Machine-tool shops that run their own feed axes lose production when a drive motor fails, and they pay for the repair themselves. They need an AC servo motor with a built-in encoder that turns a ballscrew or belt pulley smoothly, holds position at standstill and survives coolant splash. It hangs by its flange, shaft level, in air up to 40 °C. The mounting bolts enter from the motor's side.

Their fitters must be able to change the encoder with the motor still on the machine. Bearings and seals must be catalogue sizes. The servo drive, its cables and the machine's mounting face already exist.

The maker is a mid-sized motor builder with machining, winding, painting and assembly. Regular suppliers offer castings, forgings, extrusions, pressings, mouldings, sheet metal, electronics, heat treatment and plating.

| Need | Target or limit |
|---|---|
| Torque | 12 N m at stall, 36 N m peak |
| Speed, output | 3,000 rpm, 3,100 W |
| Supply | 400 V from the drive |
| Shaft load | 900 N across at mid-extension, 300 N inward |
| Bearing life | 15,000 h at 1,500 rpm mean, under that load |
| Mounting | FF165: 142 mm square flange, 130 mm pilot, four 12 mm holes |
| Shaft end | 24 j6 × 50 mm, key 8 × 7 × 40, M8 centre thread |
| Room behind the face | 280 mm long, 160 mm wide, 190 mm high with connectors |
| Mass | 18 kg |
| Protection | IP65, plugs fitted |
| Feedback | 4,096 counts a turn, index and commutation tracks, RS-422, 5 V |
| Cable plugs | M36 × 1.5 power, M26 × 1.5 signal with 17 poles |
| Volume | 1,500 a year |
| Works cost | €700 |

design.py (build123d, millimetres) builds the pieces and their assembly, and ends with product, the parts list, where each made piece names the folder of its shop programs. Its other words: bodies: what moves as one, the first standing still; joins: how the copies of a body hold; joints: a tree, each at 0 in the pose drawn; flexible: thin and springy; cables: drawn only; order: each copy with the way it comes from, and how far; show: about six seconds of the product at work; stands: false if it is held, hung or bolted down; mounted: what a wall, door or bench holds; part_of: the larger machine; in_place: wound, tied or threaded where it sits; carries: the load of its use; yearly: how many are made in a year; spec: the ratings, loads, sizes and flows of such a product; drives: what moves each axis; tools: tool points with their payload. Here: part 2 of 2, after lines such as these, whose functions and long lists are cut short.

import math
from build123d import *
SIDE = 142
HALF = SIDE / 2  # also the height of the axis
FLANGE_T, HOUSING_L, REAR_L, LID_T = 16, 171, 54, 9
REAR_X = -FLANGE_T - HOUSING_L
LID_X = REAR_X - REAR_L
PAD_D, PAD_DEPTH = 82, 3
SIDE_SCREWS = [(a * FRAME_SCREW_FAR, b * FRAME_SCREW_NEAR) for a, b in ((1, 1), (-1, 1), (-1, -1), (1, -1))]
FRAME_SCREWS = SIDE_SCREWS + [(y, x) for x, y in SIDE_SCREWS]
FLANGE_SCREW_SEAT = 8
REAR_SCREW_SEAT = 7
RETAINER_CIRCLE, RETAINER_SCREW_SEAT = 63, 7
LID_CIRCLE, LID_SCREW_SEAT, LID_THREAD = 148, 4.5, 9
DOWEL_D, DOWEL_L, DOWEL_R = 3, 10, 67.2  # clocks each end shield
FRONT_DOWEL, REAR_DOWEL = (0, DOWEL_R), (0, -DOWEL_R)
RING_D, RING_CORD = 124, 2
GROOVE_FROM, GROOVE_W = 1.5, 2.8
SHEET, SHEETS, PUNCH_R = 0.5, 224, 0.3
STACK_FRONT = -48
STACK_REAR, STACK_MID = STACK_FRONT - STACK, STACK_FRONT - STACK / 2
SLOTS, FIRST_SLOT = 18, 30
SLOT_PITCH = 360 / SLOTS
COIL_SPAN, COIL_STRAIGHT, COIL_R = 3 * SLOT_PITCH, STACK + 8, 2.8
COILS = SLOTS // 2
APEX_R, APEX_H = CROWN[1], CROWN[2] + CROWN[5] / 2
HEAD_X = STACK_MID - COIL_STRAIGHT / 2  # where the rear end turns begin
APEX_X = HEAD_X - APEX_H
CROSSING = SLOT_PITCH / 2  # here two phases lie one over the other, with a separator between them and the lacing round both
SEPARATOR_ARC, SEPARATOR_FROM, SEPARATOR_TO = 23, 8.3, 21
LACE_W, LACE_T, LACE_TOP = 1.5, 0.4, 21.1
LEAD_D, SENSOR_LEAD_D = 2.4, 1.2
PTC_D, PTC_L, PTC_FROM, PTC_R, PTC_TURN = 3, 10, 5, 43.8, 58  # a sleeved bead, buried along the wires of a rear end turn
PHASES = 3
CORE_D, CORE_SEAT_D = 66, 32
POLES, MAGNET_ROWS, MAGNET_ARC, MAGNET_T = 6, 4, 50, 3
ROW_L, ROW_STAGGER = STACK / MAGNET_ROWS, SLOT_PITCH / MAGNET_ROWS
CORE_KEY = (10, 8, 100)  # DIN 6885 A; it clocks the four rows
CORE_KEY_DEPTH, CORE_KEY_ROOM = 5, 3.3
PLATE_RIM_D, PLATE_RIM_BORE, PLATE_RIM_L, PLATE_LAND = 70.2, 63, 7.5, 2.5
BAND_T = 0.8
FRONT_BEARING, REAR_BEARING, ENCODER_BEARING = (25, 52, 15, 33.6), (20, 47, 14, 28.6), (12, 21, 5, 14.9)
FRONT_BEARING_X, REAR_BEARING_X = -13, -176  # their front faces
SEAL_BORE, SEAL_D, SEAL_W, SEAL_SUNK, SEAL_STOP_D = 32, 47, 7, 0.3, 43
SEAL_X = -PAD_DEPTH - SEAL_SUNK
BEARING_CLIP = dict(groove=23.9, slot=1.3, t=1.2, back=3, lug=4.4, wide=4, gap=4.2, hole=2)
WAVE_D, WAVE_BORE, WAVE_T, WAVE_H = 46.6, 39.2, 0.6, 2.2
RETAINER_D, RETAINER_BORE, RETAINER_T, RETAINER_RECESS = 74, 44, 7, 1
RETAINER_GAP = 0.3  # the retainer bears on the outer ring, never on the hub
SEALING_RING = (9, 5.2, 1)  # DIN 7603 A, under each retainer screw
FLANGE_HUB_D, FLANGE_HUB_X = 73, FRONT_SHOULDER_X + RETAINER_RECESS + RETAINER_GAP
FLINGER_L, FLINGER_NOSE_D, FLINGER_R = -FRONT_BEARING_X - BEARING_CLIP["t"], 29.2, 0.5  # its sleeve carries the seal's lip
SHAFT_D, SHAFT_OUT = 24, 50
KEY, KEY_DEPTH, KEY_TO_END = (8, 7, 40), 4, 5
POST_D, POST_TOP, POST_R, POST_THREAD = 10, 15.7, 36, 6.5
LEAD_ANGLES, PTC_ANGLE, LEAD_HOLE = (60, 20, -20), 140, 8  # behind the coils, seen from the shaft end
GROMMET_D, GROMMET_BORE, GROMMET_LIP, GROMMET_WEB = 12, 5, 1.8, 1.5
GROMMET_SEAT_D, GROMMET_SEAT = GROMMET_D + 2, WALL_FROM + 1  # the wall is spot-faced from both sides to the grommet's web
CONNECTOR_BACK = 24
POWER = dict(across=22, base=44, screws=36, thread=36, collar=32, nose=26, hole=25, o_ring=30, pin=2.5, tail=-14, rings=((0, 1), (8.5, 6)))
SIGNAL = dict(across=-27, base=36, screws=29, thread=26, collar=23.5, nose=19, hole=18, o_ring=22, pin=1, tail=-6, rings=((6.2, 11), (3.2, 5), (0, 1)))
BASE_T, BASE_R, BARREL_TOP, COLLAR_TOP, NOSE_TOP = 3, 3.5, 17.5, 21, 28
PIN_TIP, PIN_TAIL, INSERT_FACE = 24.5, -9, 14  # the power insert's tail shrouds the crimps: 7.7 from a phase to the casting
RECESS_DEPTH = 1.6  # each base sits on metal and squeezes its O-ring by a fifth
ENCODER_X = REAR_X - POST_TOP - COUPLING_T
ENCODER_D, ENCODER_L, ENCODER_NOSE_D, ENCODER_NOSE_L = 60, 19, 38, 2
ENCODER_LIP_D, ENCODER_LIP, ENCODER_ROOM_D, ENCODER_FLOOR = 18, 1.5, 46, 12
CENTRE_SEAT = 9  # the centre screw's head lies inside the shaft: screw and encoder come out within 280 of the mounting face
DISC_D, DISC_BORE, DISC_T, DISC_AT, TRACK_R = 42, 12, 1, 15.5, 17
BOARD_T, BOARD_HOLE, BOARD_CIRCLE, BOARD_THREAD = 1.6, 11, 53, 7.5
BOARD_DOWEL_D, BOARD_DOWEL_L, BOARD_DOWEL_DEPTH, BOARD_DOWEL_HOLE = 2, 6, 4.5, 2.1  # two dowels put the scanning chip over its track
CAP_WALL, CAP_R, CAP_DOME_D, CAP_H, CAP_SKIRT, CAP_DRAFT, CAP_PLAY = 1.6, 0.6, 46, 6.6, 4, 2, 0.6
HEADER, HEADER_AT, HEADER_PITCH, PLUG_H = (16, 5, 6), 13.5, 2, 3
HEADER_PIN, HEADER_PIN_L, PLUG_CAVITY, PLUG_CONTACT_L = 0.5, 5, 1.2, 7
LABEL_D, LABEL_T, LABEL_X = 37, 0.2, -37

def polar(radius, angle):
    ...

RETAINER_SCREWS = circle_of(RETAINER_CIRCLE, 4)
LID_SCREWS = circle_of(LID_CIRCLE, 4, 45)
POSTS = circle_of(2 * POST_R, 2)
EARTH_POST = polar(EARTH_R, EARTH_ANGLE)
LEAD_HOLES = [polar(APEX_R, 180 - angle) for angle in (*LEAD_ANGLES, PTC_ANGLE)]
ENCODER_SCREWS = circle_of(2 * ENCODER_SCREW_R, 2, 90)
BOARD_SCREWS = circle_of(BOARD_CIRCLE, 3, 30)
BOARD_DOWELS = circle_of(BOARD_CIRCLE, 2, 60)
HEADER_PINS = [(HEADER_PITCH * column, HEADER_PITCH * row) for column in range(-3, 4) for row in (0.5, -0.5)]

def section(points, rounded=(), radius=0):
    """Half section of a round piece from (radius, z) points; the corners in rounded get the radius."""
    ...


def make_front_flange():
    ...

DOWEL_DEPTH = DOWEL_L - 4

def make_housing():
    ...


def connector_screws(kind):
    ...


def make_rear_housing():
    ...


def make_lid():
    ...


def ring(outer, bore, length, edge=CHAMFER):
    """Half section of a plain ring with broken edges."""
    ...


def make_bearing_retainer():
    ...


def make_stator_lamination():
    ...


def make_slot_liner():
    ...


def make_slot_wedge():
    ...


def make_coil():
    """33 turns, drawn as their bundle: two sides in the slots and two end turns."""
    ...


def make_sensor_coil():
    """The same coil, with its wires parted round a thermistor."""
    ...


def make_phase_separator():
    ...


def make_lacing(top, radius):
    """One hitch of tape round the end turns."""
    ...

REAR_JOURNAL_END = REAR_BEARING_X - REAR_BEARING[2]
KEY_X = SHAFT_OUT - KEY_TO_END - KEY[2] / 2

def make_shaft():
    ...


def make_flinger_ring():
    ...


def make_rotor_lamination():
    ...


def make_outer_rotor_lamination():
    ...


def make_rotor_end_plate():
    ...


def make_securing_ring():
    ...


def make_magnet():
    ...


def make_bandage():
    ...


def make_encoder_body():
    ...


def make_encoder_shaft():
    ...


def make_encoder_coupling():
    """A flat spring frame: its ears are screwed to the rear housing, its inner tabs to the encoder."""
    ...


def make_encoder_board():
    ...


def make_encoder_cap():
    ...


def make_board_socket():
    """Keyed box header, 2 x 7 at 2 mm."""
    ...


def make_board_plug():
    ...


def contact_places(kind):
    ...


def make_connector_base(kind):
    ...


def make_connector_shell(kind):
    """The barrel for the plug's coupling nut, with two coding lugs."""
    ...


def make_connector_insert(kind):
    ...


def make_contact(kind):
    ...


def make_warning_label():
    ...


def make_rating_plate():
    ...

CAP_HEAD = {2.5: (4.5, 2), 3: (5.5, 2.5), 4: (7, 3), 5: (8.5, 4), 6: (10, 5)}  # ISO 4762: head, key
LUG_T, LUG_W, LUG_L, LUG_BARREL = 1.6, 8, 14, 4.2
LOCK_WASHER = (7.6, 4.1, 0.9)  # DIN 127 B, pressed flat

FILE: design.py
def make_cap_screw(d, length):
    head, key = CAP_HEAD[d]
    with BuildPart() as screw:
        revolve(section([(0, -length), (0.4 * d, -length), (d / 2, 0.1 * d - length), (d / 2, 0), (head / 2, 0), (head / 2, 0.9 * d), (0.45 * head, d), (0, d)]), Axis.Z)
        with BuildSketch(Plane.XY.offset(d)):
            RegularPolygon(key / 2, 6, major_radius=False)
        extrude(amount=-0.55 * d, mode=Mode.SUBTRACT)
    return screw.part


def make_sleeve(outer, bore, length):
    with BuildPart() as sleeve:
        with BuildSketch():
            Circle(outer / 2)
            if bore:
                Circle(bore / 2, mode=Mode.SUBTRACT)
        extrude(amount=length)
    return sleeve.part


def make_inner_ring(bearing):
    """With the path of its balls."""
    bore, _, width, shoulder = bearing
    with BuildPart() as inner:
        add(make_sleeve(shoulder, bore, width))
        with Locations((0, 0, width / 2)):
            Torus(shoulder / 2, 0.12 * width)
    return inner.part


def make_outer_ring(bearing):
    with BuildPart() as outer:
        revolve(section(ring(bearing[1], bearing[3] + 0.4, bearing[2], 0.3)), Axis.Z)
        with Locations((0, 0, bearing[2] / 2)):
            Torus(bearing[3] / 2, 0.12 * bearing[2] + 0.02, mode=Mode.SUBTRACT)
    return outer.part


def make_code_disc():
    with BuildPart() as disc:
        revolve(section(ring(DISC_D, DISC_BORE, DISC_T, 0.25)), Axis.Z)
    return disc.part


def make_o_ring(bore=RING_D):
    with BuildPart() as o_ring:
        Torus((bore + RING_CORD) / 2, RING_CORD / 2)
    return o_ring.part


def make_grommet():
    bore, waist, lip, wall = GROMMET_BORE / 2, LEAD_HOLE / 2, GROMMET_D / 2, GROMMET_WEB
    with BuildPart() as grommet:
        revolve(section([(bore, -GROMMET_LIP), (lip - 1, -GROMMET_LIP), (lip, 0), (waist, 0), (waist, wall), (lip, wall), (lip - 1, wall + GROMMET_LIP), (bore, wall + GROMMET_LIP)]), Axis.Z)
    return grommet.part


def make_key(width, height, length):
    with BuildPart() as key:
        with BuildSketch():
            SlotOverall(length, width)
        extrude(amount=height)
        chamfer(key.faces().sort_by(Axis.Z)[0].edges() + key.faces().sort_by(Axis.Z)[-1].edges(), 0.3)
    return key.part


def make_shaft_seal():
    """Its closed back, on z = 0, lies on the flange's shoulder; the sprung lip faces the coolant or oil outside."""
    r, w = SEAL_BORE / 2, SEAL_W
    h = SEAL_D / 2 - r
    case = [(0.93, 0), (1, 0.1), (1, 0.9), (0.93, 1), (0.76, 1), (0.72, 0.95), (0.72, 0.28)]
    lip = [(0.3, 0.28), (0.25, 0.42), (0.3, 0.56), (0.3, 0.76), (0.36, 0.8), (0.36, 0.88), (0.3, 0.95), (0.23, 0.95), (0, 0.72), (0.205, 0.28), (0.22, 0)]
    with BuildPart() as seal:
        revolve(section([(r + a * h, b * w) for a, b in case] + [(r + a * w, b * w) for a, b in lip]), Axis.Z)
        with Locations((0, 0, 0.66 * w)):
            Torus(r + 0.34 * w, 0.07 * w)  # garter spring
    return seal.part


def make_circlip(size):
    inner, (width, lug, wide, gap, hole) = size["groove"] / 2, (size[key] for key in ("back", "lug", "wide", "gap", "hole"))
    across = (gap + wide) / 2
    down = math.sqrt((inner + lug - hole) ** 2 - across**2)
    with BuildPart() as circlip:
        with BuildSketch() as flat:
            with Locations((0, 0.2 * width)):
                Circle(inner + 0.8 * width)
            with Locations((-across, -0.6 * inner), (across, -0.6 * inner)):
                Rectangle(wide, inner + lug, align=(Align.CENTER, Align.MAX))
            Circle(inner + lug, mode=Mode.INTERSECT)
            Circle(inner, mode=Mode.SUBTRACT)
            Rectangle(gap, inner + 2 * lug, align=(Align.CENTER, Align.MAX), mode=Mode.SUBTRACT)
            fillet(flat.vertices(), 0.15 * width)
            with Locations((-across, -down), (across, -down)):
                Circle(hole / 2, mode=Mode.SUBTRACT)
        extrude(amount=size["t"])
    return circlip.part


def make_wave_washer():
    """At its working height; free, it is 3.9 high."""
    wave = (WAVE_H - WAVE_T) / 2
    rims = [Edge.make_spline([(*polar(d / 2, a), wave + wave * math.cos(math.radians(3 * a))) for a in range(0, 360, 10)], periodic=True) for d in (WAVE_BORE, WAVE_D)]
    with BuildPart() as washer:
        extrude(Face.make_surface_from_curves(*rims), amount=WAVE_T, dir=(0, 0, 1))
    return washer.part


def make_lock_washer():
    with BuildPart() as washer:
        add(make_sleeve(*LOCK_WASHER))
        with Locations(Pos(0, LOCK_WASHER[0] / 2, LOCK_WASHER[2] / 2) * Rot(0, 30, 0)):
            Box(0.3, LOCK_WASHER[0] / 2, 4 * LOCK_WASHER[2], mode=Mode.SUBTRACT)
    return washer.part


def make_earth_lug():
    with BuildPart() as lug:
        with BuildSketch():
            Circle(LUG_W / 2)
            Rectangle(LUG_W / 2 + 0.2, LUG_W, align=(Align.MIN, Align.CENTER))
            Circle(4.3 / 2, mode=Mode.SUBTRACT)
        extrude(amount=LUG_T)
        with BuildSketch(Plane.YZ.offset(LUG_W / 2)):
            with Locations((0, LUG_T / 2)):
                RectangleRounded(LUG_W, LUG_T, 0.2 * LUG_T)
        with BuildSketch(Plane.YZ.offset(LUG_L / 2)):
            with Locations((0, LUG_BARREL / 2)):
                RectangleRounded(LUG_BARREL, LUG_BARREL, LUG_BARREL / 2 - 0.02)
        loft()
        with BuildSketch(Plane.YZ.offset(LUG_L / 2)):
            with Locations((0, LUG_BARREL / 2)):
                Circle(LUG_BARREL / 2)
                Circle(2.6 / 2, mode=Mode.SUBTRACT)
        extrude(amount=LUG_L / 2)
    return lug.part


# ======== Places in the product

AXIS = Location(Plane((0, 0, HALF), x_dir=(0, 1, 0), z_dir=(1, 0, 0)))


def ahead(x, at=(0, 0), turn=0):
    """On the axis at x, with the piece's z toward the shaft end."""
    return AXIS * Pos(*at, x) * Rot(0, 0, turn)


def astern(x, at=(0, 0), turn=0):
    """The same, with its z toward the lid."""
    return ahead(x) * Rot(0, 180, 0) * Pos(at) * Rot(0, 0, turn)


def on_top(kind, at=(0, 0), lift=0):
    return Pos(REAR_X - CONNECTOR_BACK + at[0], kind["across"] + at[1], SIDE + lift)


GROOVE_MID = GROOVE_FROM + GROOVE_W / 2
BOARD_X = ENCODER_X - ENCODER_L
CAP_X = BOARD_X - BOARD_T
PLUG_X = CAP_X - HEADER[2] - PLUG_H
POST_X = REAR_X - POST_TOP
SLOT_ANGLES = [FIRST_SLOT + SLOT_PITCH * i for i in range(SLOTS)]
COIL_ANGLES = SLOT_ANGLES[::2]
SENSOR_ANGLES = [a + PTC_TURN for a in COIL_ANGLES[:PHASES]]  # three coils side by side, one of each phase
CROSSINGS = [a + CROSSING for a in COIL_ANGLES]
HEADS = [ahead(STACK_MID + COIL_STRAIGHT / 2, turn=a) for a in CROSSINGS] + [astern(HEAD_X, turn=180 - a) for a in CROSSINGS]
# The front half of the rotor's core lies the other way up, which mirrors its stagger.
ROW_SHEETS = SHEETS // MAGNET_ROWS
CORE_PLACES = [astern(STACK_FRONT - SHEET * i) if i < SHEETS / 2 else ahead(STACK_FRONT - SHEET * (i + 1)) for i in range(SHEETS)]
EARTH_LUG = astern(POST_X, EARTH_POST, 180)

if __name__ == "__main__":
    stator_sheet, rotor_sheet, outer_sheet = make_stator_lamination(), make_rotor_lamination(), make_outer_rotor_lamination()
    liner, wedge, coil, sensor_coil, separator = make_slot_liner(), make_slot_wedge(), make_coil(), make_sensor_coil(), make_phase_separator()
    front_hitch, rear_hitch, thermistor = make_lacing(LACE_TOP, COIL_R), make_lacing(APEX_H + LEAD_D, LEAD_D / 2), make_sleeve(PTC_D, 0, PTC_L)
    magnet, end_plate, band, o_ring, grommet = make_magnet(), make_rotor_end_plate(), make_securing_ring(), make_o_ring(), make_grommet()
    dowel, board_dowel, sealing_ring = make_sleeve(DOWEL_D, 0, DOWEL_L), make_sleeve(BOARD_DOWEL_D, 0, BOARD_DOWEL_L), make_sleeve(*SEALING_RING)
    small_inner, small_outer = make_inner_ring(ENCODER_BEARING), make_outer_ring(ENCODER_BEARING)
    power_contact, signal_contact = make_contact(POWER), make_contact(SIGNAL)
    header_pin, plug_contact = make_sleeve(HEADER_PIN, 0, HEADER_PIN_L), make_sleeve(PLUG_CAVITY, HEADER_PIN, -PLUG_CONTACT_L)
    flange_screw, rear_screw, retainer_screw, lid_screw = make_cap_screw(6, 20), make_cap_screw(6, 60), make_cap_screw(5, 25), make_cap_screw(4, 12)
    board_screw, coupling_screw, connector_screw = make_cap_screw(2.5, 10), make_cap_screw(3, 6), make_cap_screw(3, 8)
    encoder_bearings = [astern(ENCODER_X - ENCODER_LIP - i * ENCODER_BEARING[2]) for i in range(2)]
    assembly = Compound(children=[
        ahead(-FLANGE_T) * make_housing(),  # Housing-1
        ahead(0) * make_front_flange(),  # Front flange-1
        astern(REAR_X) * make_rear_housing(),  # Rear housing-1
        astern(LID_X) * make_lid(),  # Lid-1
        *[ahead(x) * o_ring for x in (-FLANGE_T - GROOVE_MID, REAR_X + GROOVE_MID, LID_X + GROOVE_MID)],  # O-ring
        *[place * dowel for place in (ahead(-FLANGE_T - DOWEL_DEPTH, FRONT_DOWEL), astern(REAR_X + DOWEL_DEPTH, REAR_DOWEL))],  # Dowel
        *[ahead(-FLANGE_SCREW_SEAT, p) * flange_screw for p in FRAME_SCREWS],  # Flange screw
        *[astern(LID_X + REAR_SCREW_SEAT, p) * rear_screw for p in SIDE_SCREWS],  # Rear screw
        *[astern(LID_X - LID_T + LID_SCREW_SEAT, p) * lid_screw for p in LID_SCREWS],  # Lid screw
        *[astern(STACK_FRONT - SHEET * i, turn=FIRST_SLOT) * stator_sheet for i in range(SHEETS)],  # Stator lamination
        *[ahead(STACK_MID, turn=a) * liner for a in SLOT_ANGLES],  # Slot liner
        *[ahead(STACK_MID, turn=a) * wedge for a in SLOT_ANGLES],  # Slot wedge
        *[ahead(STACK_MID, turn=a) * sensor_coil for a in COIL_ANGLES[:PHASES]],  # Sensor coil
        *[ahead(STACK_MID, turn=a) * coil for a in COIL_ANGLES[PHASES:]],  # Coil
        *[astern(HEAD_X - PTC_FROM, polar(PTC_R, 180 - a)) * thermistor for a in SENSOR_ANGLES],  # Thermistor
        *[place * Pos(0, 0, SEPARATOR_FROM) * Rot(0, 0, -SEPARATOR_ARC / 2) * separator for place in HEADS],  # Phase separator
        *[place * front_hitch for place in HEADS[:COILS]],  # Front lacing
        *[place * rear_hitch for place in HEADS[COILS:]],  # Rear lacing
        ahead(0) * make_shaft(),  # Shaft-1
        Pos(KEY_X, 0, HALF + SHAFT_D / 2 - KEY_DEPTH) * make_key(*KEY),  # Shaft key-1
        Pos(STACK_MID, 0, HALF + CORE_SEAT_D / 2 - CORE_KEY_DEPTH) * make_key(*CORE_KEY),  # Core key-1
        *[place * rotor_sheet for place in CORE_PLACES[ROW_SHEETS:-ROW_SHEETS]],  # Rotor lamination
        *[place * outer_sheet for place in CORE_PLACES[:ROW_SHEETS] + CORE_PLACES[-ROW_SHEETS:]],  # Outer rotor lamination
        *[place * end_plate for place in (ahead(STACK_FRONT), astern(STACK_REAR))],  # Rotor end plate
        *[ahead(STACK_FRONT - ROW_L * (row + 0.5), turn=360 * pole / POLES + ROW_STAGGER * (row - 1.5)) * magnet for row in range(MAGNET_ROWS) for pole in range(POLES)],  # Magnet
        ahead(STACK_MID) * make_bandage(),  # Bandage-1
        *[place * band for place in (astern(STACK_FRONT + PLATE_RIM_L + BAND_T), ahead(STACK_REAR - PLATE_RIM_L - BAND_T))],  # Securing ring
        astern(FRONT_BEARING_X) * make_inner_ring(FRONT_BEARING),  # Front bearing inner-1
        astern(FRONT_BEARING_X) * make_outer_ring(FRONT_BEARING),  # Front bearing outer-1
        ahead(FRONT_BEARING_X) * make_circlip(BEARING_CLIP),  # Bearing circlip-1
        ahead(FLANGE_HUB_X - RETAINER_GAP - RETAINER_T) * make_bearing_retainer(),  # Bearing retainer-1
        *[ahead(-PAD_DEPTH - RETAINER_SCREW_SEAT, p) * sealing_ring for p in RETAINER_SCREWS],  # Sealing ring
        *[ahead(-PAD_DEPTH - RETAINER_SCREW_SEAT + SEALING_RING[2], p) * retainer_screw for p in RETAINER_SCREWS],  # Retainer screw
        ahead(SEAL_X - SEAL_W) * make_shaft_seal(),  # Shaft seal-1
        ahead(-FLINGER_L) * make_flinger_ring(),  # Flinger ring-1
        astern(REAR_BEARING_X) * make_inner_ring(REAR_BEARING),  # Rear bearing inner-1
        astern(REAR_BEARING_X) * make_outer_ring(REAR_BEARING),  # Rear bearing outer-1
        astern(REAR_JOURNAL_END) * make_wave_washer(),  # Wave washer-1
        *[astern(REAR_X - GROMMET_SEAT, p) * grommet for p in LEAD_HOLES],  # Grommet
        EARTH_LUG * make_earth_lug(),  # Earth lug-1
        astern(POST_X - LUG_T, EARTH_POST) * make_lock_washer(),  # Earth washer-1
        astern(POST_X - LUG_T - LOCK_WASHER[2], EARTH_POST) * make_cap_screw(4, 10),  # Earth screw-1
        astern(ENCODER_X) * make_encoder_body(),  # Encoder body-1
        astern(ENCODER_X) * make_encoder_shaft(),  # Encoder shaft-1
        *[place * small_inner for place in encoder_bearings],  # Encoder bearing inner
        *[place * small_outer for place in encoder_bearings],  # Encoder bearing outer
        astern(ENCODER_X - DISC_AT) * make_code_disc(),  # Code disc-1
        *[astern(BOARD_X + BOARD_DOWEL_DEPTH, p) * board_dowel for p in BOARD_DOWELS],  # Board dowel
        astern(BOARD_X) * make_encoder_board(),  # Encoder board-1
        astern(CAP_X, (0, HEADER_AT)) * make_board_socket(),  # Board socket-1
        *[astern(CAP_X, (x, HEADER_AT + y)) * header_pin for x, y in HEADER_PINS],  # Socket pin
        astern(CAP_X - HEADER[2], (0, HEADER_AT)) * make_board_plug(),  # Board plug-1
        *[astern(PLUG_X, (x, HEADER_AT + y)) * plug_contact for x, y in HEADER_PINS],  # Plug contact
        astern(CAP_X) * make_encoder_cap(),  # Encoder cap-1
        *[astern(CAP_X - CAP_WALL, p) * board_screw for p in BOARD_SCREWS],  # Board screw
        astern(POST_X) * make_encoder_coupling(),  # Encoder coupling-1
        *[place * coupling_screw for place in [ahead(POST_X, p) for p in ENCODER_SCREWS] + [astern(ENCODER_X, p) for p in POSTS]],  # Coupling screw
        astern(ENCODER_X - CENTRE_SEAT) * make_cap_screw(3, 20),  # Centre screw-1
        on_top(POWER, lift=-RECESS_DEPTH / 2) * make_o_ring(POWER["o_ring"]),  # Power O-ring-1
        on_top(POWER) * make_connector_base(POWER),  # Power base-1
        on_top(POWER) * make_connector_shell(POWER),  # Power shell-1
        on_top(POWER) * make_connector_insert(POWER),  # Power insert-1
        *[on_top(POWER, p) * power_contact for p in contact_places(POWER)],  # Power contact
        on_top(SIGNAL, lift=-RECESS_DEPTH / 2) * make_o_ring(SIGNAL["o_ring"]),  # Signal O-ring-1
        on_top(SIGNAL) * make_connector_base(SIGNAL),  # Signal base-1
        on_top(SIGNAL) * make_connector_shell(SIGNAL),  # Signal shell-1
        on_top(SIGNAL) * make_connector_insert(SIGNAL),  # Signal insert-1
        *[on_top(SIGNAL, p) * signal_contact for p in contact_places(SIGNAL)],  # Signal contact
        *[on_top(kind, p, BASE_T) * connector_screw for kind in (POWER, SIGNAL) for p in connector_screws(kind)],  # Connector screw
        Pos(LABEL_X, 0, SIDE) * make_warning_label(),  # Warning label-1
        Pos(STACK_MID, HALF, HALF) * Rot(-90, 0, 0) * make_rating_plate(),  # Rating plate-1
    ])


def copies(name, count):
    return [f"{name}-{i + 1}" for i in range(count)]


def chain(names, how):
    return [[a, b, how] for a, b in zip(names, names[1:])]


def put(names, way, travel):
    return {"put": [names] if isinstance(names, str) else names, "from": list(way), "travel": travel}


def made(folder, material, finish):
    return {"folder": folder, "material": material, "finish": finish}


def bought(name, material, finish, grams, **more):
    return {"bought": name, "material": material, "finish": finish, "grams": grams, **more}


FRONT, BACK, UP = (1, 0, 0), (-1, 0, 0), (0, 0, 1)
STATOR_SHEETS, OUTER_SHEETS = copies("Stator lamination", SHEETS), copies("Outer rotor lamination", 2 * ROW_SHEETS)
ROTOR_SHEETS = OUTER_SHEETS[:ROW_SHEETS] + copies("Rotor lamination", 2 * ROW_SHEETS) + OUTER_SHEETS[ROW_SHEETS:]
WINDING = copies("Sensor coil", PHASES) + copies("Coil", COILS - PHASES)
SEPARATORS, HITCHES = copies("Phase separator", 2 * COILS), copies("Front lacing", COILS) + copies("Rear lacing", COILS)
MAGNETS = copies("Magnet", POLES * MAGNET_ROWS)
POWER_CONTACTS, SIGNAL_CONTACTS = copies("Power contact", len(contact_places(POWER))), copies("Signal contact", len(contact_places(SIGNAL)))
SOCKET_PINS, PLUG_CONTACTS = copies("Socket pin", len(HEADER_PINS)), copies("Plug contact", len(HEADER_PINS))
POWER_UNIT, SIGNAL_UNIT = ([f"{kind} {part}-1" for part in ("base", "shell", "insert")] for kind in ("Power", "Signal"))
POWER_NAME = "flange receptacle M36 x 1.5, 6 + PE poles, 630 V 28 A, IP65"
SIGNAL_NAME = "flange receptacle M26 x 1.5, 17 poles, 60 V 5 A, IP65"
WIRE_NAME = "enamelled copper wire 3 x 0.8, class H, wound to a coil of 33 turns"
TAPE_NAME = "glass lacing tape 1.5 x 0.4, class F"
BLACK = "#1c1a1b paint"


def outward(angle):
    return (0, *(round(v, 4) for v in polar(1, angle)))


def spot(x, radius, angle, way):
    """A point of a cable's run, about the axis; way is along the axis, outward and round."""
    (y, z), (c, s) = polar(radius, angle), polar(1, angle)
    return ["frame", [x, y, HALF + z], [way[0], way[1] * c - way[2] * s, way[1] * s + way[2] * c]]


def into_contact(kind, number):
    """The last stretch of a lead, straight up into its crimp contact."""
    x, y, z = on_top(kind, contact_places(kind)[number - 1], PIN_TAIL).position
    return [["frame", [x, y, z - 6], UP], ["frame", [x, y, z], UP]]


def through_wall(angle, aside=0):
    return [spot(REAR_X - GROMMET_SEAT - depth, APEX_R + aside, angle, BACK) for depth in (GROMMET_WEB, GROMMET_WEB + GROMMET_LIP)]


def over_heads(start, end, radius, d=LEAD_D):
    """A run round the rear end turns, under their lacing."""
    steps = math.ceil(abs(end - start) / SLOT_PITCH)
    return [spot(APEX_X - d / 2, radius, start + (end - start) * i / steps, (0, 0, math.copysign(1, end - start))) for i in range(steps + 1)]


def phase_lead(angle):
    """From a coil's joint, under one hitch of the lacing, and through the wall."""
    return [*over_heads(angle - 24, angle - 9, APEX_R + 1.5), *through_wall(angle)]


def from_sensor(number, side):
    """Out of the winding, on one side of a bead."""
    return [spot(HEAD_X - PTC_FROM - PTC_L - lift, PTC_R, SENSOR_ANGLES[number] + 0.9 * side, BACK) for lift in (0, 3)]


def sensor_link(number):
    a, b = SENSOR_ANGLES[number:number + 2]
    into_next = [[body, at, FRONT] for body, at, _ in from_sensor(number + 1, -1)[::-1]]
    return [*from_sensor(number, 1), *over_heads(a + 6, b - 6, PTC_R, SENSOR_LEAD_D), *into_next]


def sensor_lead(number, way, contact):
    """From the first or last bead to the signal connector; way is its sense round the axis."""
    run = over_heads(SENSOR_ANGLES[number] + 6 * way, PTC_ANGLE - 10 * way, PTC_R + 2.2, SENSOR_LEAD_D)
    return [*from_sensor(number, -way), *run, *through_wall(PTC_ANGLE, 0.7 * way), *into_contact(SIGNAL, contact)]


def signal_wire(i):
    across, row = -HEADER_PINS[i][0], HEADER_PINS[i][1]
    return [["frame", [PLUG_X, across, HALF + HEADER_AT + row], BACK], ["frame", [PLUG_X - 7 + row, across / 2 - 5, HALF + HEADER_AT + 9], [0, -0.5, 1]],
            ["frame", [PLUG_X + 6, across / 2 - 20, HALF + 38 - row], [1, -0.4, 0.3]], *into_contact(SIGNAL, i + 1)]


def lead(d, colour, points):
    return {"d": d, "finish": f"{colour} plastic", "through": points}


# Each phase has a lane of its own: radius, and where a link starts and ends against the crowns of its two coils
LINK_LANES = ((41.5, 14, 6), (52, -6, -14), (54.4, -6, -14))
PHASE_COLOURS = ("black", "brown", "grey")
LUG_END = list((EARTH_LUG * Pos(LUG_L, 0, LUG_BARREL / 2)).position)
WIRE_COLOURS = ("red", "blue", "brown", "green", "grey", "pink", "yellow", "black", "violet", "white", "orange", "brown", "green", "grey")

product = {
    "name": "AC servo motor with encoder, 142 mm flange, 12 N m",
    "yearly": 1500,
    "pieces": {
        "Housing": made("housing", "aluminium 6063-T6", BLACK),
        "Front flange": made("front_flange", "aluminium A356", "aluminium"),
        "Rear housing": made("rear_housing", "aluminium A356", BLACK),
        "Lid": made("lid", "aluminium A356", BLACK),
        "Bearing retainer": made("bearing_retainer", "steel C45", "zinc steel"),
        "Stator lamination": made("stator_lamination", "electrical steel M400-50A", "steel"),
        "Slot liner": made("slot_liner", "PET", "white plastic"),
        "Slot wedge": {**made("slot_wedge", "PET", "#d9c9a0 plastic"), "flexible": True},
        "Phase separator": made("phase_separator", "PET", "white plastic"),
        "Shaft": made("shaft", "alloy steel 42CrMo4", "bright steel"),
        "Flinger ring": made("flinger_ring", "stainless steel 420", "stainless steel"),
        "Rotor lamination": made("rotor_lamination", "electrical steel M400-50A", "steel"),
        "Outer rotor lamination": made("outer_rotor_lamination", "electrical steel M400-50A", "steel"),
        "Rotor end plate": made("rotor_end_plate", "aluminium 6061-T6", "aluminium"),
        "Securing ring": made("securing_ring", "stainless steel 304", "stainless steel"),
        "Encoder body": made("encoder_body", "aluminium 6061-T6", "aluminium"),
        "Encoder shaft": made("encoder_shaft", "stainless steel 303", "stainless steel"),
        "Encoder coupling": {**made("encoder_coupling", "stainless spring steel 301", "stainless steel"), "flexible": True},
        "Encoder board": made("encoder_board", "FR4", "green"),
        "Encoder cap": made("encoder_cap", "PBT-GF30 V0", "black plastic"),
        "Warning label": made("warning_label", "PET", "white plastic"),
        "Rating plate": made("rating_plate", "aluminium 1050-H14", "aluminium"),
        # Wire and tape are bought, and the maker winds them
        "Coil": bought(WIRE_NAME, "copper", "copper", 170),
        "Sensor coil": bought(WIRE_NAME, "copper", "copper", 170),
        "Front lacing": bought(TAPE_NAME, "glass fibre tape", "white plastic", 0.1),
        "Rear lacing": bought(TAPE_NAME, "glass fibre tape", "white plastic", 0.1),
        "Bandage": bought("glass banding tape 0.25, epoxy impregnated", "glass fibre tape", "#c9b26b plastic", 13),
        "Thermistor": bought("bead of a triple PTC thermistor DIN 44082, 140 C, double-sleeved for reinforced insulation, 4 kV", "ceramic", "blue plastic", 0.3),
        "Magnet": bought("arc magnet NdFeB N38UH, R36 x R33 x 27, 50 degrees", "neodymium magnet", "nickel", 18),
        "Front bearing inner": {"bought": "BEARING 6205"},
        "Front bearing outer": {"bought": "BEARING 6205"},
        "Rear bearing inner": {"bought": "BEARING 6204"},
        "Rear bearing outer": {"bought": "BEARING 6204"},
        "Encoder bearing inner": {"bought": "BEARING 6801"},
        "Encoder bearing outer": {"bought": "BEARING 6801"},
        "Bearing circlip": bought("shaft circlip DIN 471 25 x 1.2, groove 23.9 x 1.3", "spring steel", "blackened spring steel", 1.8),
        "Wave washer": bought("wave spring washer for bearing 6204, 46.6 x 39.2 x 0.6, 90 N", "spring steel", "bright steel", 2.3, flexible=True),
        "Shaft seal": bought("rotary shaft seal 32 x 47 x 7, type A, FKM, stainless garter", "rubber FKM", "black rubber", 14),
        "Sealing ring": bought("flat sealing ring DIN 7603 5 x 9 x 1, aluminium, for M5", "aluminium 1050-H14", "aluminium", 0.1),
        "O-ring": {"bought": "ORING 124x2"},
        "Power O-ring": {"bought": "ORING 30x2"},
        "Signal O-ring": {"bought": "ORING 22x2"},
        "Grommet": bought("silicone grommet for an 8 mm hole, 8 x 5, 1.5 mm panel", "silicone", "black rubber", 0.5),
        "Shaft key": bought("parallel key DIN6885 A 8 x 7 x 40, steel C45", "steel C45", "steel", 17),
        "Core key": bought("parallel key DIN6885 A 10 x 8 x 100, steel C45", "steel C45", "bright steel", 61),
        "Dowel": {"bought": "ISO2338 3x10"},
        "Board dowel": {"bought": "ISO2338 2x6"},
        "Flange screw": {"bought": "ISO4762 M6x20", "finish": "zinc steel"},
        "Rear screw": {"bought": "ISO4762 M6x60"},
        "Lid screw": {"bought": "ISO4762 M4x12", "finish": "blackened steel"},
        "Retainer screw": {"bought": "ISO4762 M5x25", "finish": "zinc steel"},
        "Earth screw": {"bought": "ISO4762 M4x10"},
        "Board screw": {"bought": "ISO4762 M2.5x10"},
        "Coupling screw": {"bought": "ISO4762 M3x6"},
        "Centre screw": {"bought": "ISO4762 M3x20"},
        "Connector screw": {"bought": "ISO4762 M3x8", "finish": "blackened steel"},
        "Earth lug": bought("bare ring terminal 2.5 mm2, M4", "copper", "tin", 1.2),
        "Earth washer": bought("spring lock washer M4, DIN 127 B, 4.1 x 7.6 x 0.9", "zinc steel", "zinc steel", 0.2),
        "Code disc": bought("reflective code disc 42 x 12 x 1, 4096 counts", "glass", "chrome", 3),
        "Board socket": bought("box header 2 x 7, 2 mm pitch, keyed, 2 A", "PA6", "black plastic", 0.6),
        "Socket pin": bought("header contact pin 0.5 mm, 2 A", "brass", "gold", 0.01),
        "Board plug": bought("crimp plug 2 x 7, 2 mm pitch, keyed, 2 A", "PA6", "white plastic", 0.5),
        "Plug contact": bought("crimp socket contact for a 0.5 mm pin, 2 A", "phosphor bronze", "gold", 0.05),
        "Power base": bought(POWER_NAME, "zinc", BLACK, 25),
        "Power shell": bought(POWER_NAME, "brass", "nickel", 22),
        "Power insert": bought(POWER_NAME, "PA6-GF30 V0", "black plastic", 24),
        "Power contact": bought("crimp pin contact 2.5 mm, 28 A", "brass", "silver", 1.4),
        "Signal base": bought(SIGNAL_NAME, "zinc", BLACK, 17),
        "Signal shell": bought(SIGNAL_NAME, "brass", "nickel", 10),
        "Signal insert": bought(SIGNAL_NAME, "PA6-GF30 V0", "black plastic", 11),
        "Signal contact": bought("crimp pin contact 1 mm, 5 A", "brass", "gold", 0.2),
    },
    "bodies": {
        "frame": ["Housing-1"],
        "rotor": ["Shaft-1", "Shaft key-1", "Core key-1", *ROTOR_SHEETS, *copies("Rotor end plate", 2), *MAGNETS,
                  "Bandage-1", *copies("Securing ring", 2), "Front bearing inner-1", "Bearing circlip-1", "Flinger ring-1", "Rear bearing inner-1",
                  "Encoder shaft-1", *copies("Encoder bearing inner", 2), "Code disc-1", "Centre screw-1"],
    },
    "joins": [
        # Both stacks are baked together by their bonding varnish, and are built to length within one sheet.
        *chain(STATOR_SHEETS, "glue"),
        *chain(ROTOR_SHEETS, "glue"),
        *[[STATOR_SHEETS[i], "Housing-1", "press"] for i in (0, -1)],
        *[[STATOR_SHEETS[SHEETS * i // 4], "Housing-1", "glue"] for i in (1, 2, 3)],
        *[[ROTOR_SHEETS[i], "Shaft-1", "press"] for i in (0, SHEETS // 2, -1)],
        *[[piece, STATOR_SHEETS[SHEETS // 2], "glue"] for piece in copies("Slot liner", SLOTS)],
        *[[name, ROTOR_SHEETS[int((i // POLES + 0.5) * ROW_L / SHEET)], "glue"] for i, name in enumerate(MAGNETS)],
        # Impregnating varnish
        *[[name, f"{piece}-{(2 * i + side) % SLOTS + 1}", "glue"] for i, name in enumerate(WINDING) for side in (0, 3) for piece in ("Slot liner", "Slot wedge")],
        *[[piece, name, "glue"] for piece, name in zip(copies("Thermistor", PHASES) + SEPARATORS, WINDING[:PHASES] + 2 * WINDING)],
        *[[piece, name, "tie"] for piece, name in zip(HITCHES, 2 * WINDING)],
        # Epoxy
        *[[piece, sheet, "glue"] for piece, sheet in zip(copies("Rotor end plate", 2), (ROTOR_SHEETS[0], ROTOR_SHEETS[-1]))],
        *[["Bandage-1", piece, "glue"] for piece in copies("Rotor end plate", 2) + copies("Securing ring", 2) + MAGNETS],
        ["Code disc-1", "Encoder shaft-1", "glue"],  # its track is centred to 0.01 under a microscope before the glue is cured
        # Retaining compound
        ["Flinger ring-1", "Shaft-1", "glue"],
        *[[piece, "Encoder shaft-1", "glue"] for piece in copies("Encoder bearing inner", 2)],
        *[[piece, "Encoder body-1", "glue"] for piece in copies("Encoder bearing outer", 2)],
        # Thread locker. All other screws but the earth screw get it too
        ["Centre screw-1", "Shaft-1", "glue"],  # its clamp holds 0.9 N m either way; the encoder asks 0.03
        *[[piece, "Shaft-1", "press"] for piece in ["Shaft key-1", "Core key-1", *copies("Rotor end plate", 2), "Front bearing inner-1", "Rear bearing inner-1"]],
        ["Shaft seal-1", "Front flange-1", "press"],
        *[[piece, "Housing-1", "press"] for piece in copies("Dowel", 2)],
        *[[piece, "Encoder body-1", "press"] for piece in copies("Board dowel", 2)],
        ["Bearing circlip-1", "Shaft-1", "snap"],
        *[[piece, "Rear housing-1", "snap"] for piece in copies("Grommet", len(LEAD_HOLES))],
        ["Board socket-1", "Encoder board-1", "solder"],  # by its pins, which pass through the board
        *[[piece, "Board socket-1", "press"] for piece in SOCKET_PINS],
        ["Board plug-1", "Board socket-1", "press"],
        *[[piece, "Board plug-1", "press"] for piece in PLUG_CONTACTS],
        *[[piece, "Power insert-1", "press"] for piece in POWER_CONTACTS],
        *[[piece, "Signal insert-1", "press"] for piece in SIGNAL_CONTACTS],
        ["Warning label-1", "Housing-1", "glue"],
        ["Rating plate-1", "Housing-1", "glue"],
    ],

    "joints": [{"name": "shaft", "type": "hinge", "on": "frame", "moves": "rotor", "at": [0, 0, HALF], "axis": [1, 0, 0]}],
    # 99 turns a phase and 2.7 mWb a pole give 100 V per 1000 rpm and 1.67 N m/A, or 1.54 when hot. Peak torque at 3000 rpm asks 375 V.
    "drives": [{"joint": "shaft", "by": ["Coil-1", "Magnet-1"], "rated": 12, "peak": 36, "speed": 18000, "brake": False}],
    "tools": [{"on": "Shaft-1", "at": [SHAFT_OUT / 2, 0, HALF], "payload_kg": 92}],
    "carries": [{"on": ["Shaft-1"], "newtons": 900}],
    # Both rails come from the servo drive in its cabinet, which fuses them, and whose stop circuit takes the torque off. There is no brake or fan.
    #   Motor: 3 x 400 V from a 560 V link, 7.8 A at stall and 25 A at peak; power contacts 5, 3, 4 (U, V, W) by 1.5 mm2 leads
    #     to the coils at 60, 20 and -20 degrees; each phase runs through every third coil to the star point. Contact 1 is earth, to the lug.
    #     Leads and links lie under the rear lacing, which takes any pull off their joints.
    #   Encoder: 5 V, 0.2 A; signal contacts 1 to 14 to the same pins of the board: A, B, Z as RS-422 pairs, 5 V, 0 V, and U, V, W as pairs.
    #   Thermistors: one in each phase, in series, by signal contacts 15 and 16 to the drive's PTC input. Beads and leads are
    #     double-insulated, which parts them from the winding as IEC 61800-5-1 asks. Contact 17 takes the cable's screen.
    # Each lead ends on its coil, where it is brazed to the winding wire and sleeved
    "cables": [
        lead(LEAD_D, PHASE_COLOURS[0], [*phase_lead(LEAD_ANGLES[0]), *into_contact(POWER, 5)]),
        lead(LEAD_D, PHASE_COLOURS[1], [*phase_lead(LEAD_ANGLES[1]), spot(-209, APEX_R + 1, LEAD_ANGLES[1] + 15, (0, 0.1, 1)), *into_contact(POWER, 3)]),
        lead(LEAD_D, PHASE_COLOURS[2], [*phase_lead(LEAD_ANGLES[2]), spot(-214, APEX_R, 0, (-0.3, 0, 1)), spot(-217, APEX_R, 35, (0, 0.1, 1)), *into_contact(POWER, 4)]),
        lead(LEAD_D, "#9acd32", [["frame", LUG_END, [0, 1, 0]], *into_contact(POWER, 1)]),
        *[lead(LEAD_D, colour, over_heads(angle + 120 * i + start, angle + 120 * (i + 1) + end, radius))
          for colour, angle, (radius, start, end) in zip(PHASE_COLOURS, LEAD_ANGLES, LINK_LANES) for i in (0, 1)],
        *[lead(LEAD_D, "white", over_heads(angle + 240, angle + 240 + 2 * SLOT_PITCH, APEX_R)) for angle in LEAD_ANGLES[1:]],
        *[lead(0.9, colour, signal_wire(i)) for i, colour in enumerate(WIRE_COLOURS)],
        *[lead(SENSOR_LEAD_D, "blue", points) for points in (sensor_lead(0, 1, 16), sensor_link(0), sensor_link(1), sensor_lead(2, -1, 15))],
    ],
    "order": [
        {"group": "stator", "steps": [
            {"put": STATOR_SHEETS[:1]},
            *[put(sheet, BACK, 2) for sheet in STATOR_SHEETS[1:]],
            put(copies("Slot liner", SLOTS), BACK, 130),
            *[{"put": [piece], "in_place": "wound"} for piece in WINDING],
            put(copies("Slot wedge", SLOTS), FRONT, 150),  # their legs fold in to pass under the end turns
            put(SEPARATORS[:COILS], FRONT, 20),
            put(SEPARATORS[COILS:], BACK, 20),
            put(copies("Thermistor", PHASES), BACK, 20),
            *[{"put": [piece], "in_place": "tied"} for piece in HITCHES]]},
        {"group": "core", "steps": [{"put": ROTOR_SHEETS[:1]}, *[put(sheet, BACK, 2) for sheet in ROTOR_SHEETS[1:]]]},
        {"group": "rotor", "steps": [
            {"put": ["Shaft-1"]},
            put("Rotor end plate-1", BACK, 165),
            put("Core key-1", UP, 10),
            put("@core", BACK, 160),
            put("Rotor end plate-2", BACK, 45),
            *[put(name, outward(360 * i / POLES + ROW_STAGGER * (i // POLES - 1.5)), 10) for i, name in enumerate(MAGNETS)],
            {"put": ["Bandage-1"], "in_place": "wound"},
            put("Securing ring-1", FRONT, 95),
            put("Securing ring-2", BACK, 40),
            put("Bearing retainer-1", FRONT, 90),
            put(["Front bearing inner-1", "Front bearing outer-1"], FRONT, 85),
            put("Bearing circlip-1", FRONT, 70),
            put(["Rear bearing inner-1", "Rear bearing outer-1"], BACK, 30),
            put("Front flange-1", FRONT, 85),
            put(copies("Sealing ring", 4), FRONT, 15),
            put(copies("Retainer screw", 4), FRONT, 40),
            put("Shaft seal-1", FRONT, 65),  # back first, with grease behind its lip, by a tube that bears on the rim of its case
            put("Flinger ring-1", FRONT, 65),
            put("O-ring-1", BACK, 185)]},
        {"group": "rear end", "steps": [
            {"put": ["Rear housing-1"]},
            put(copies("Grommet", len(LEAD_HOLES)), BACK, 55),
            put("O-ring-2", FRONT, 15),
            put("Wave washer-1", FRONT, 20)]},
        {"group": "code wheel", "steps": [
            {"put": ["Encoder shaft-1"]},
            put(["Encoder bearing inner-2", "Encoder bearing outer-2"], FRONT, 25),
            put(["Encoder bearing inner-1", "Encoder bearing outer-1"], FRONT, 20),
            put("Code disc-1", BACK, 20)]},
        {"group": "header", "steps": [{"put": ["Board socket-1"]}, put(SOCKET_PINS, FRONT, 8)]},
        {"group": "board", "steps": [{"put": ["Encoder board-1"]}, put("@header", BACK, 5)]},
        {"group": "encoder", "steps": [
            {"put": ["Encoder body-1"]},
            put(copies("Board dowel", 2), BACK, 8),
            put("@code wheel", BACK, 35),
            put("@board", BACK, 18),
            put("Encoder cap-1", BACK, 20),
            put(copies("Board screw", 3), BACK, 15),
            put("Encoder coupling-1", FRONT, 15),
            put(copies("Coupling screw", 2), FRONT, 15)]},
        {"group": "plug", "steps": [{"put": ["Board plug-1"]}, put(PLUG_CONTACTS, BACK, 8)]},
        {"group": "lid", "steps": [{"put": ["Lid-1"]}, put("O-ring-3", FRONT, 10)]},
        {"put": ["Housing-1"]},
        put("Dowel-1", FRONT, 10),
        put("Dowel-2", BACK, 10),
        put("@stator", BACK, 170),  # into the hot housing, with epoxy in its seat; then the two go to the oven
        put("@rotor", FRONT, 190),
        put(copies("Flange screw", len(FRAME_SCREWS)), FRONT, 35),
        put("@rear end", BACK, 30),
        put(copies("Rear screw", len(SIDE_SCREWS)), BACK, 70),
        put(["Power O-ring-1", "Signal O-ring-1"], UP, 5),
        put(POWER_UNIT, UP, 15),
        put(SIGNAL_UNIT, UP, 15),
        put(copies("Connector screw", 8), UP, 35),
        # The contacts, crimped to their leads, go in from inside while there is room.
        *[{"put": contacts, "path": [[0, 0, -48], [-45, 0, 0]]} for contacts in (POWER_CONTACTS, SIGNAL_CONTACTS)],
        put("Earth lug-1", BACK, 45),
        put("Earth washer-1", BACK, 45),
        put("Earth screw-1", BACK, 50),
        put("@encoder", BACK, 43),
        put(copies("Coupling screw", 4)[2:], BACK, 50),
        put("@plug", BACK, 20),
        # Phasing: direct current from U to V holds the rotor on a pole. A 9 mm spanner turns the encoder's shaft
        # to the edge of track U at the index, and holds it there while the centre screw is tightened.
        put("Centre screw-1", BACK, 45),
        put("@lid", BACK, 10),
        put(copies("Lid screw", len(LID_SCREWS)), BACK, 20),
        put("Shaft key-1", UP, 10),
        put("Warning label-1", UP, 5),
        put("Rating plate-1", (0, 1, 0), 5),
    ],
    "show": [{"move": {"shaft": 90}, "seconds": 1}, {"move": {"shaft": -180}, "seconds": 1.2}, {"move": {"shaft": 1080}, "seconds": 2.5, "steady": True}, {"move": {"shaft": 720}, "seconds": 1.3}],
    "stands": False,
    "mounted": ["Front flange-1"],
    "part_of": "feed axis of a machine tool or robot",
    "spec": {
        "size": [300, 142, 170],
        "grams": 16000,
        "mates": [["Front flange-1", "PCD 165"], ["Shaft-1", "M8"]],
        "loads": [{"on": "Shaft-1", "newtons": 900, "way": [0, 0, -1], "at": [SHAFT_OUT / 2, 0, HALF]}, {"on": "Shaft-1", "newtons": 300, "way": [-1, 0, 0], "at": [SHAFT_OUT, 0, HALF]},
                  {"joint": "shaft", "newton_metres": 36}],
        "volts": 400, "watts": 3100, "ip": 65,  # 10 N m at full speed; sealed with both plugs on
    },
}
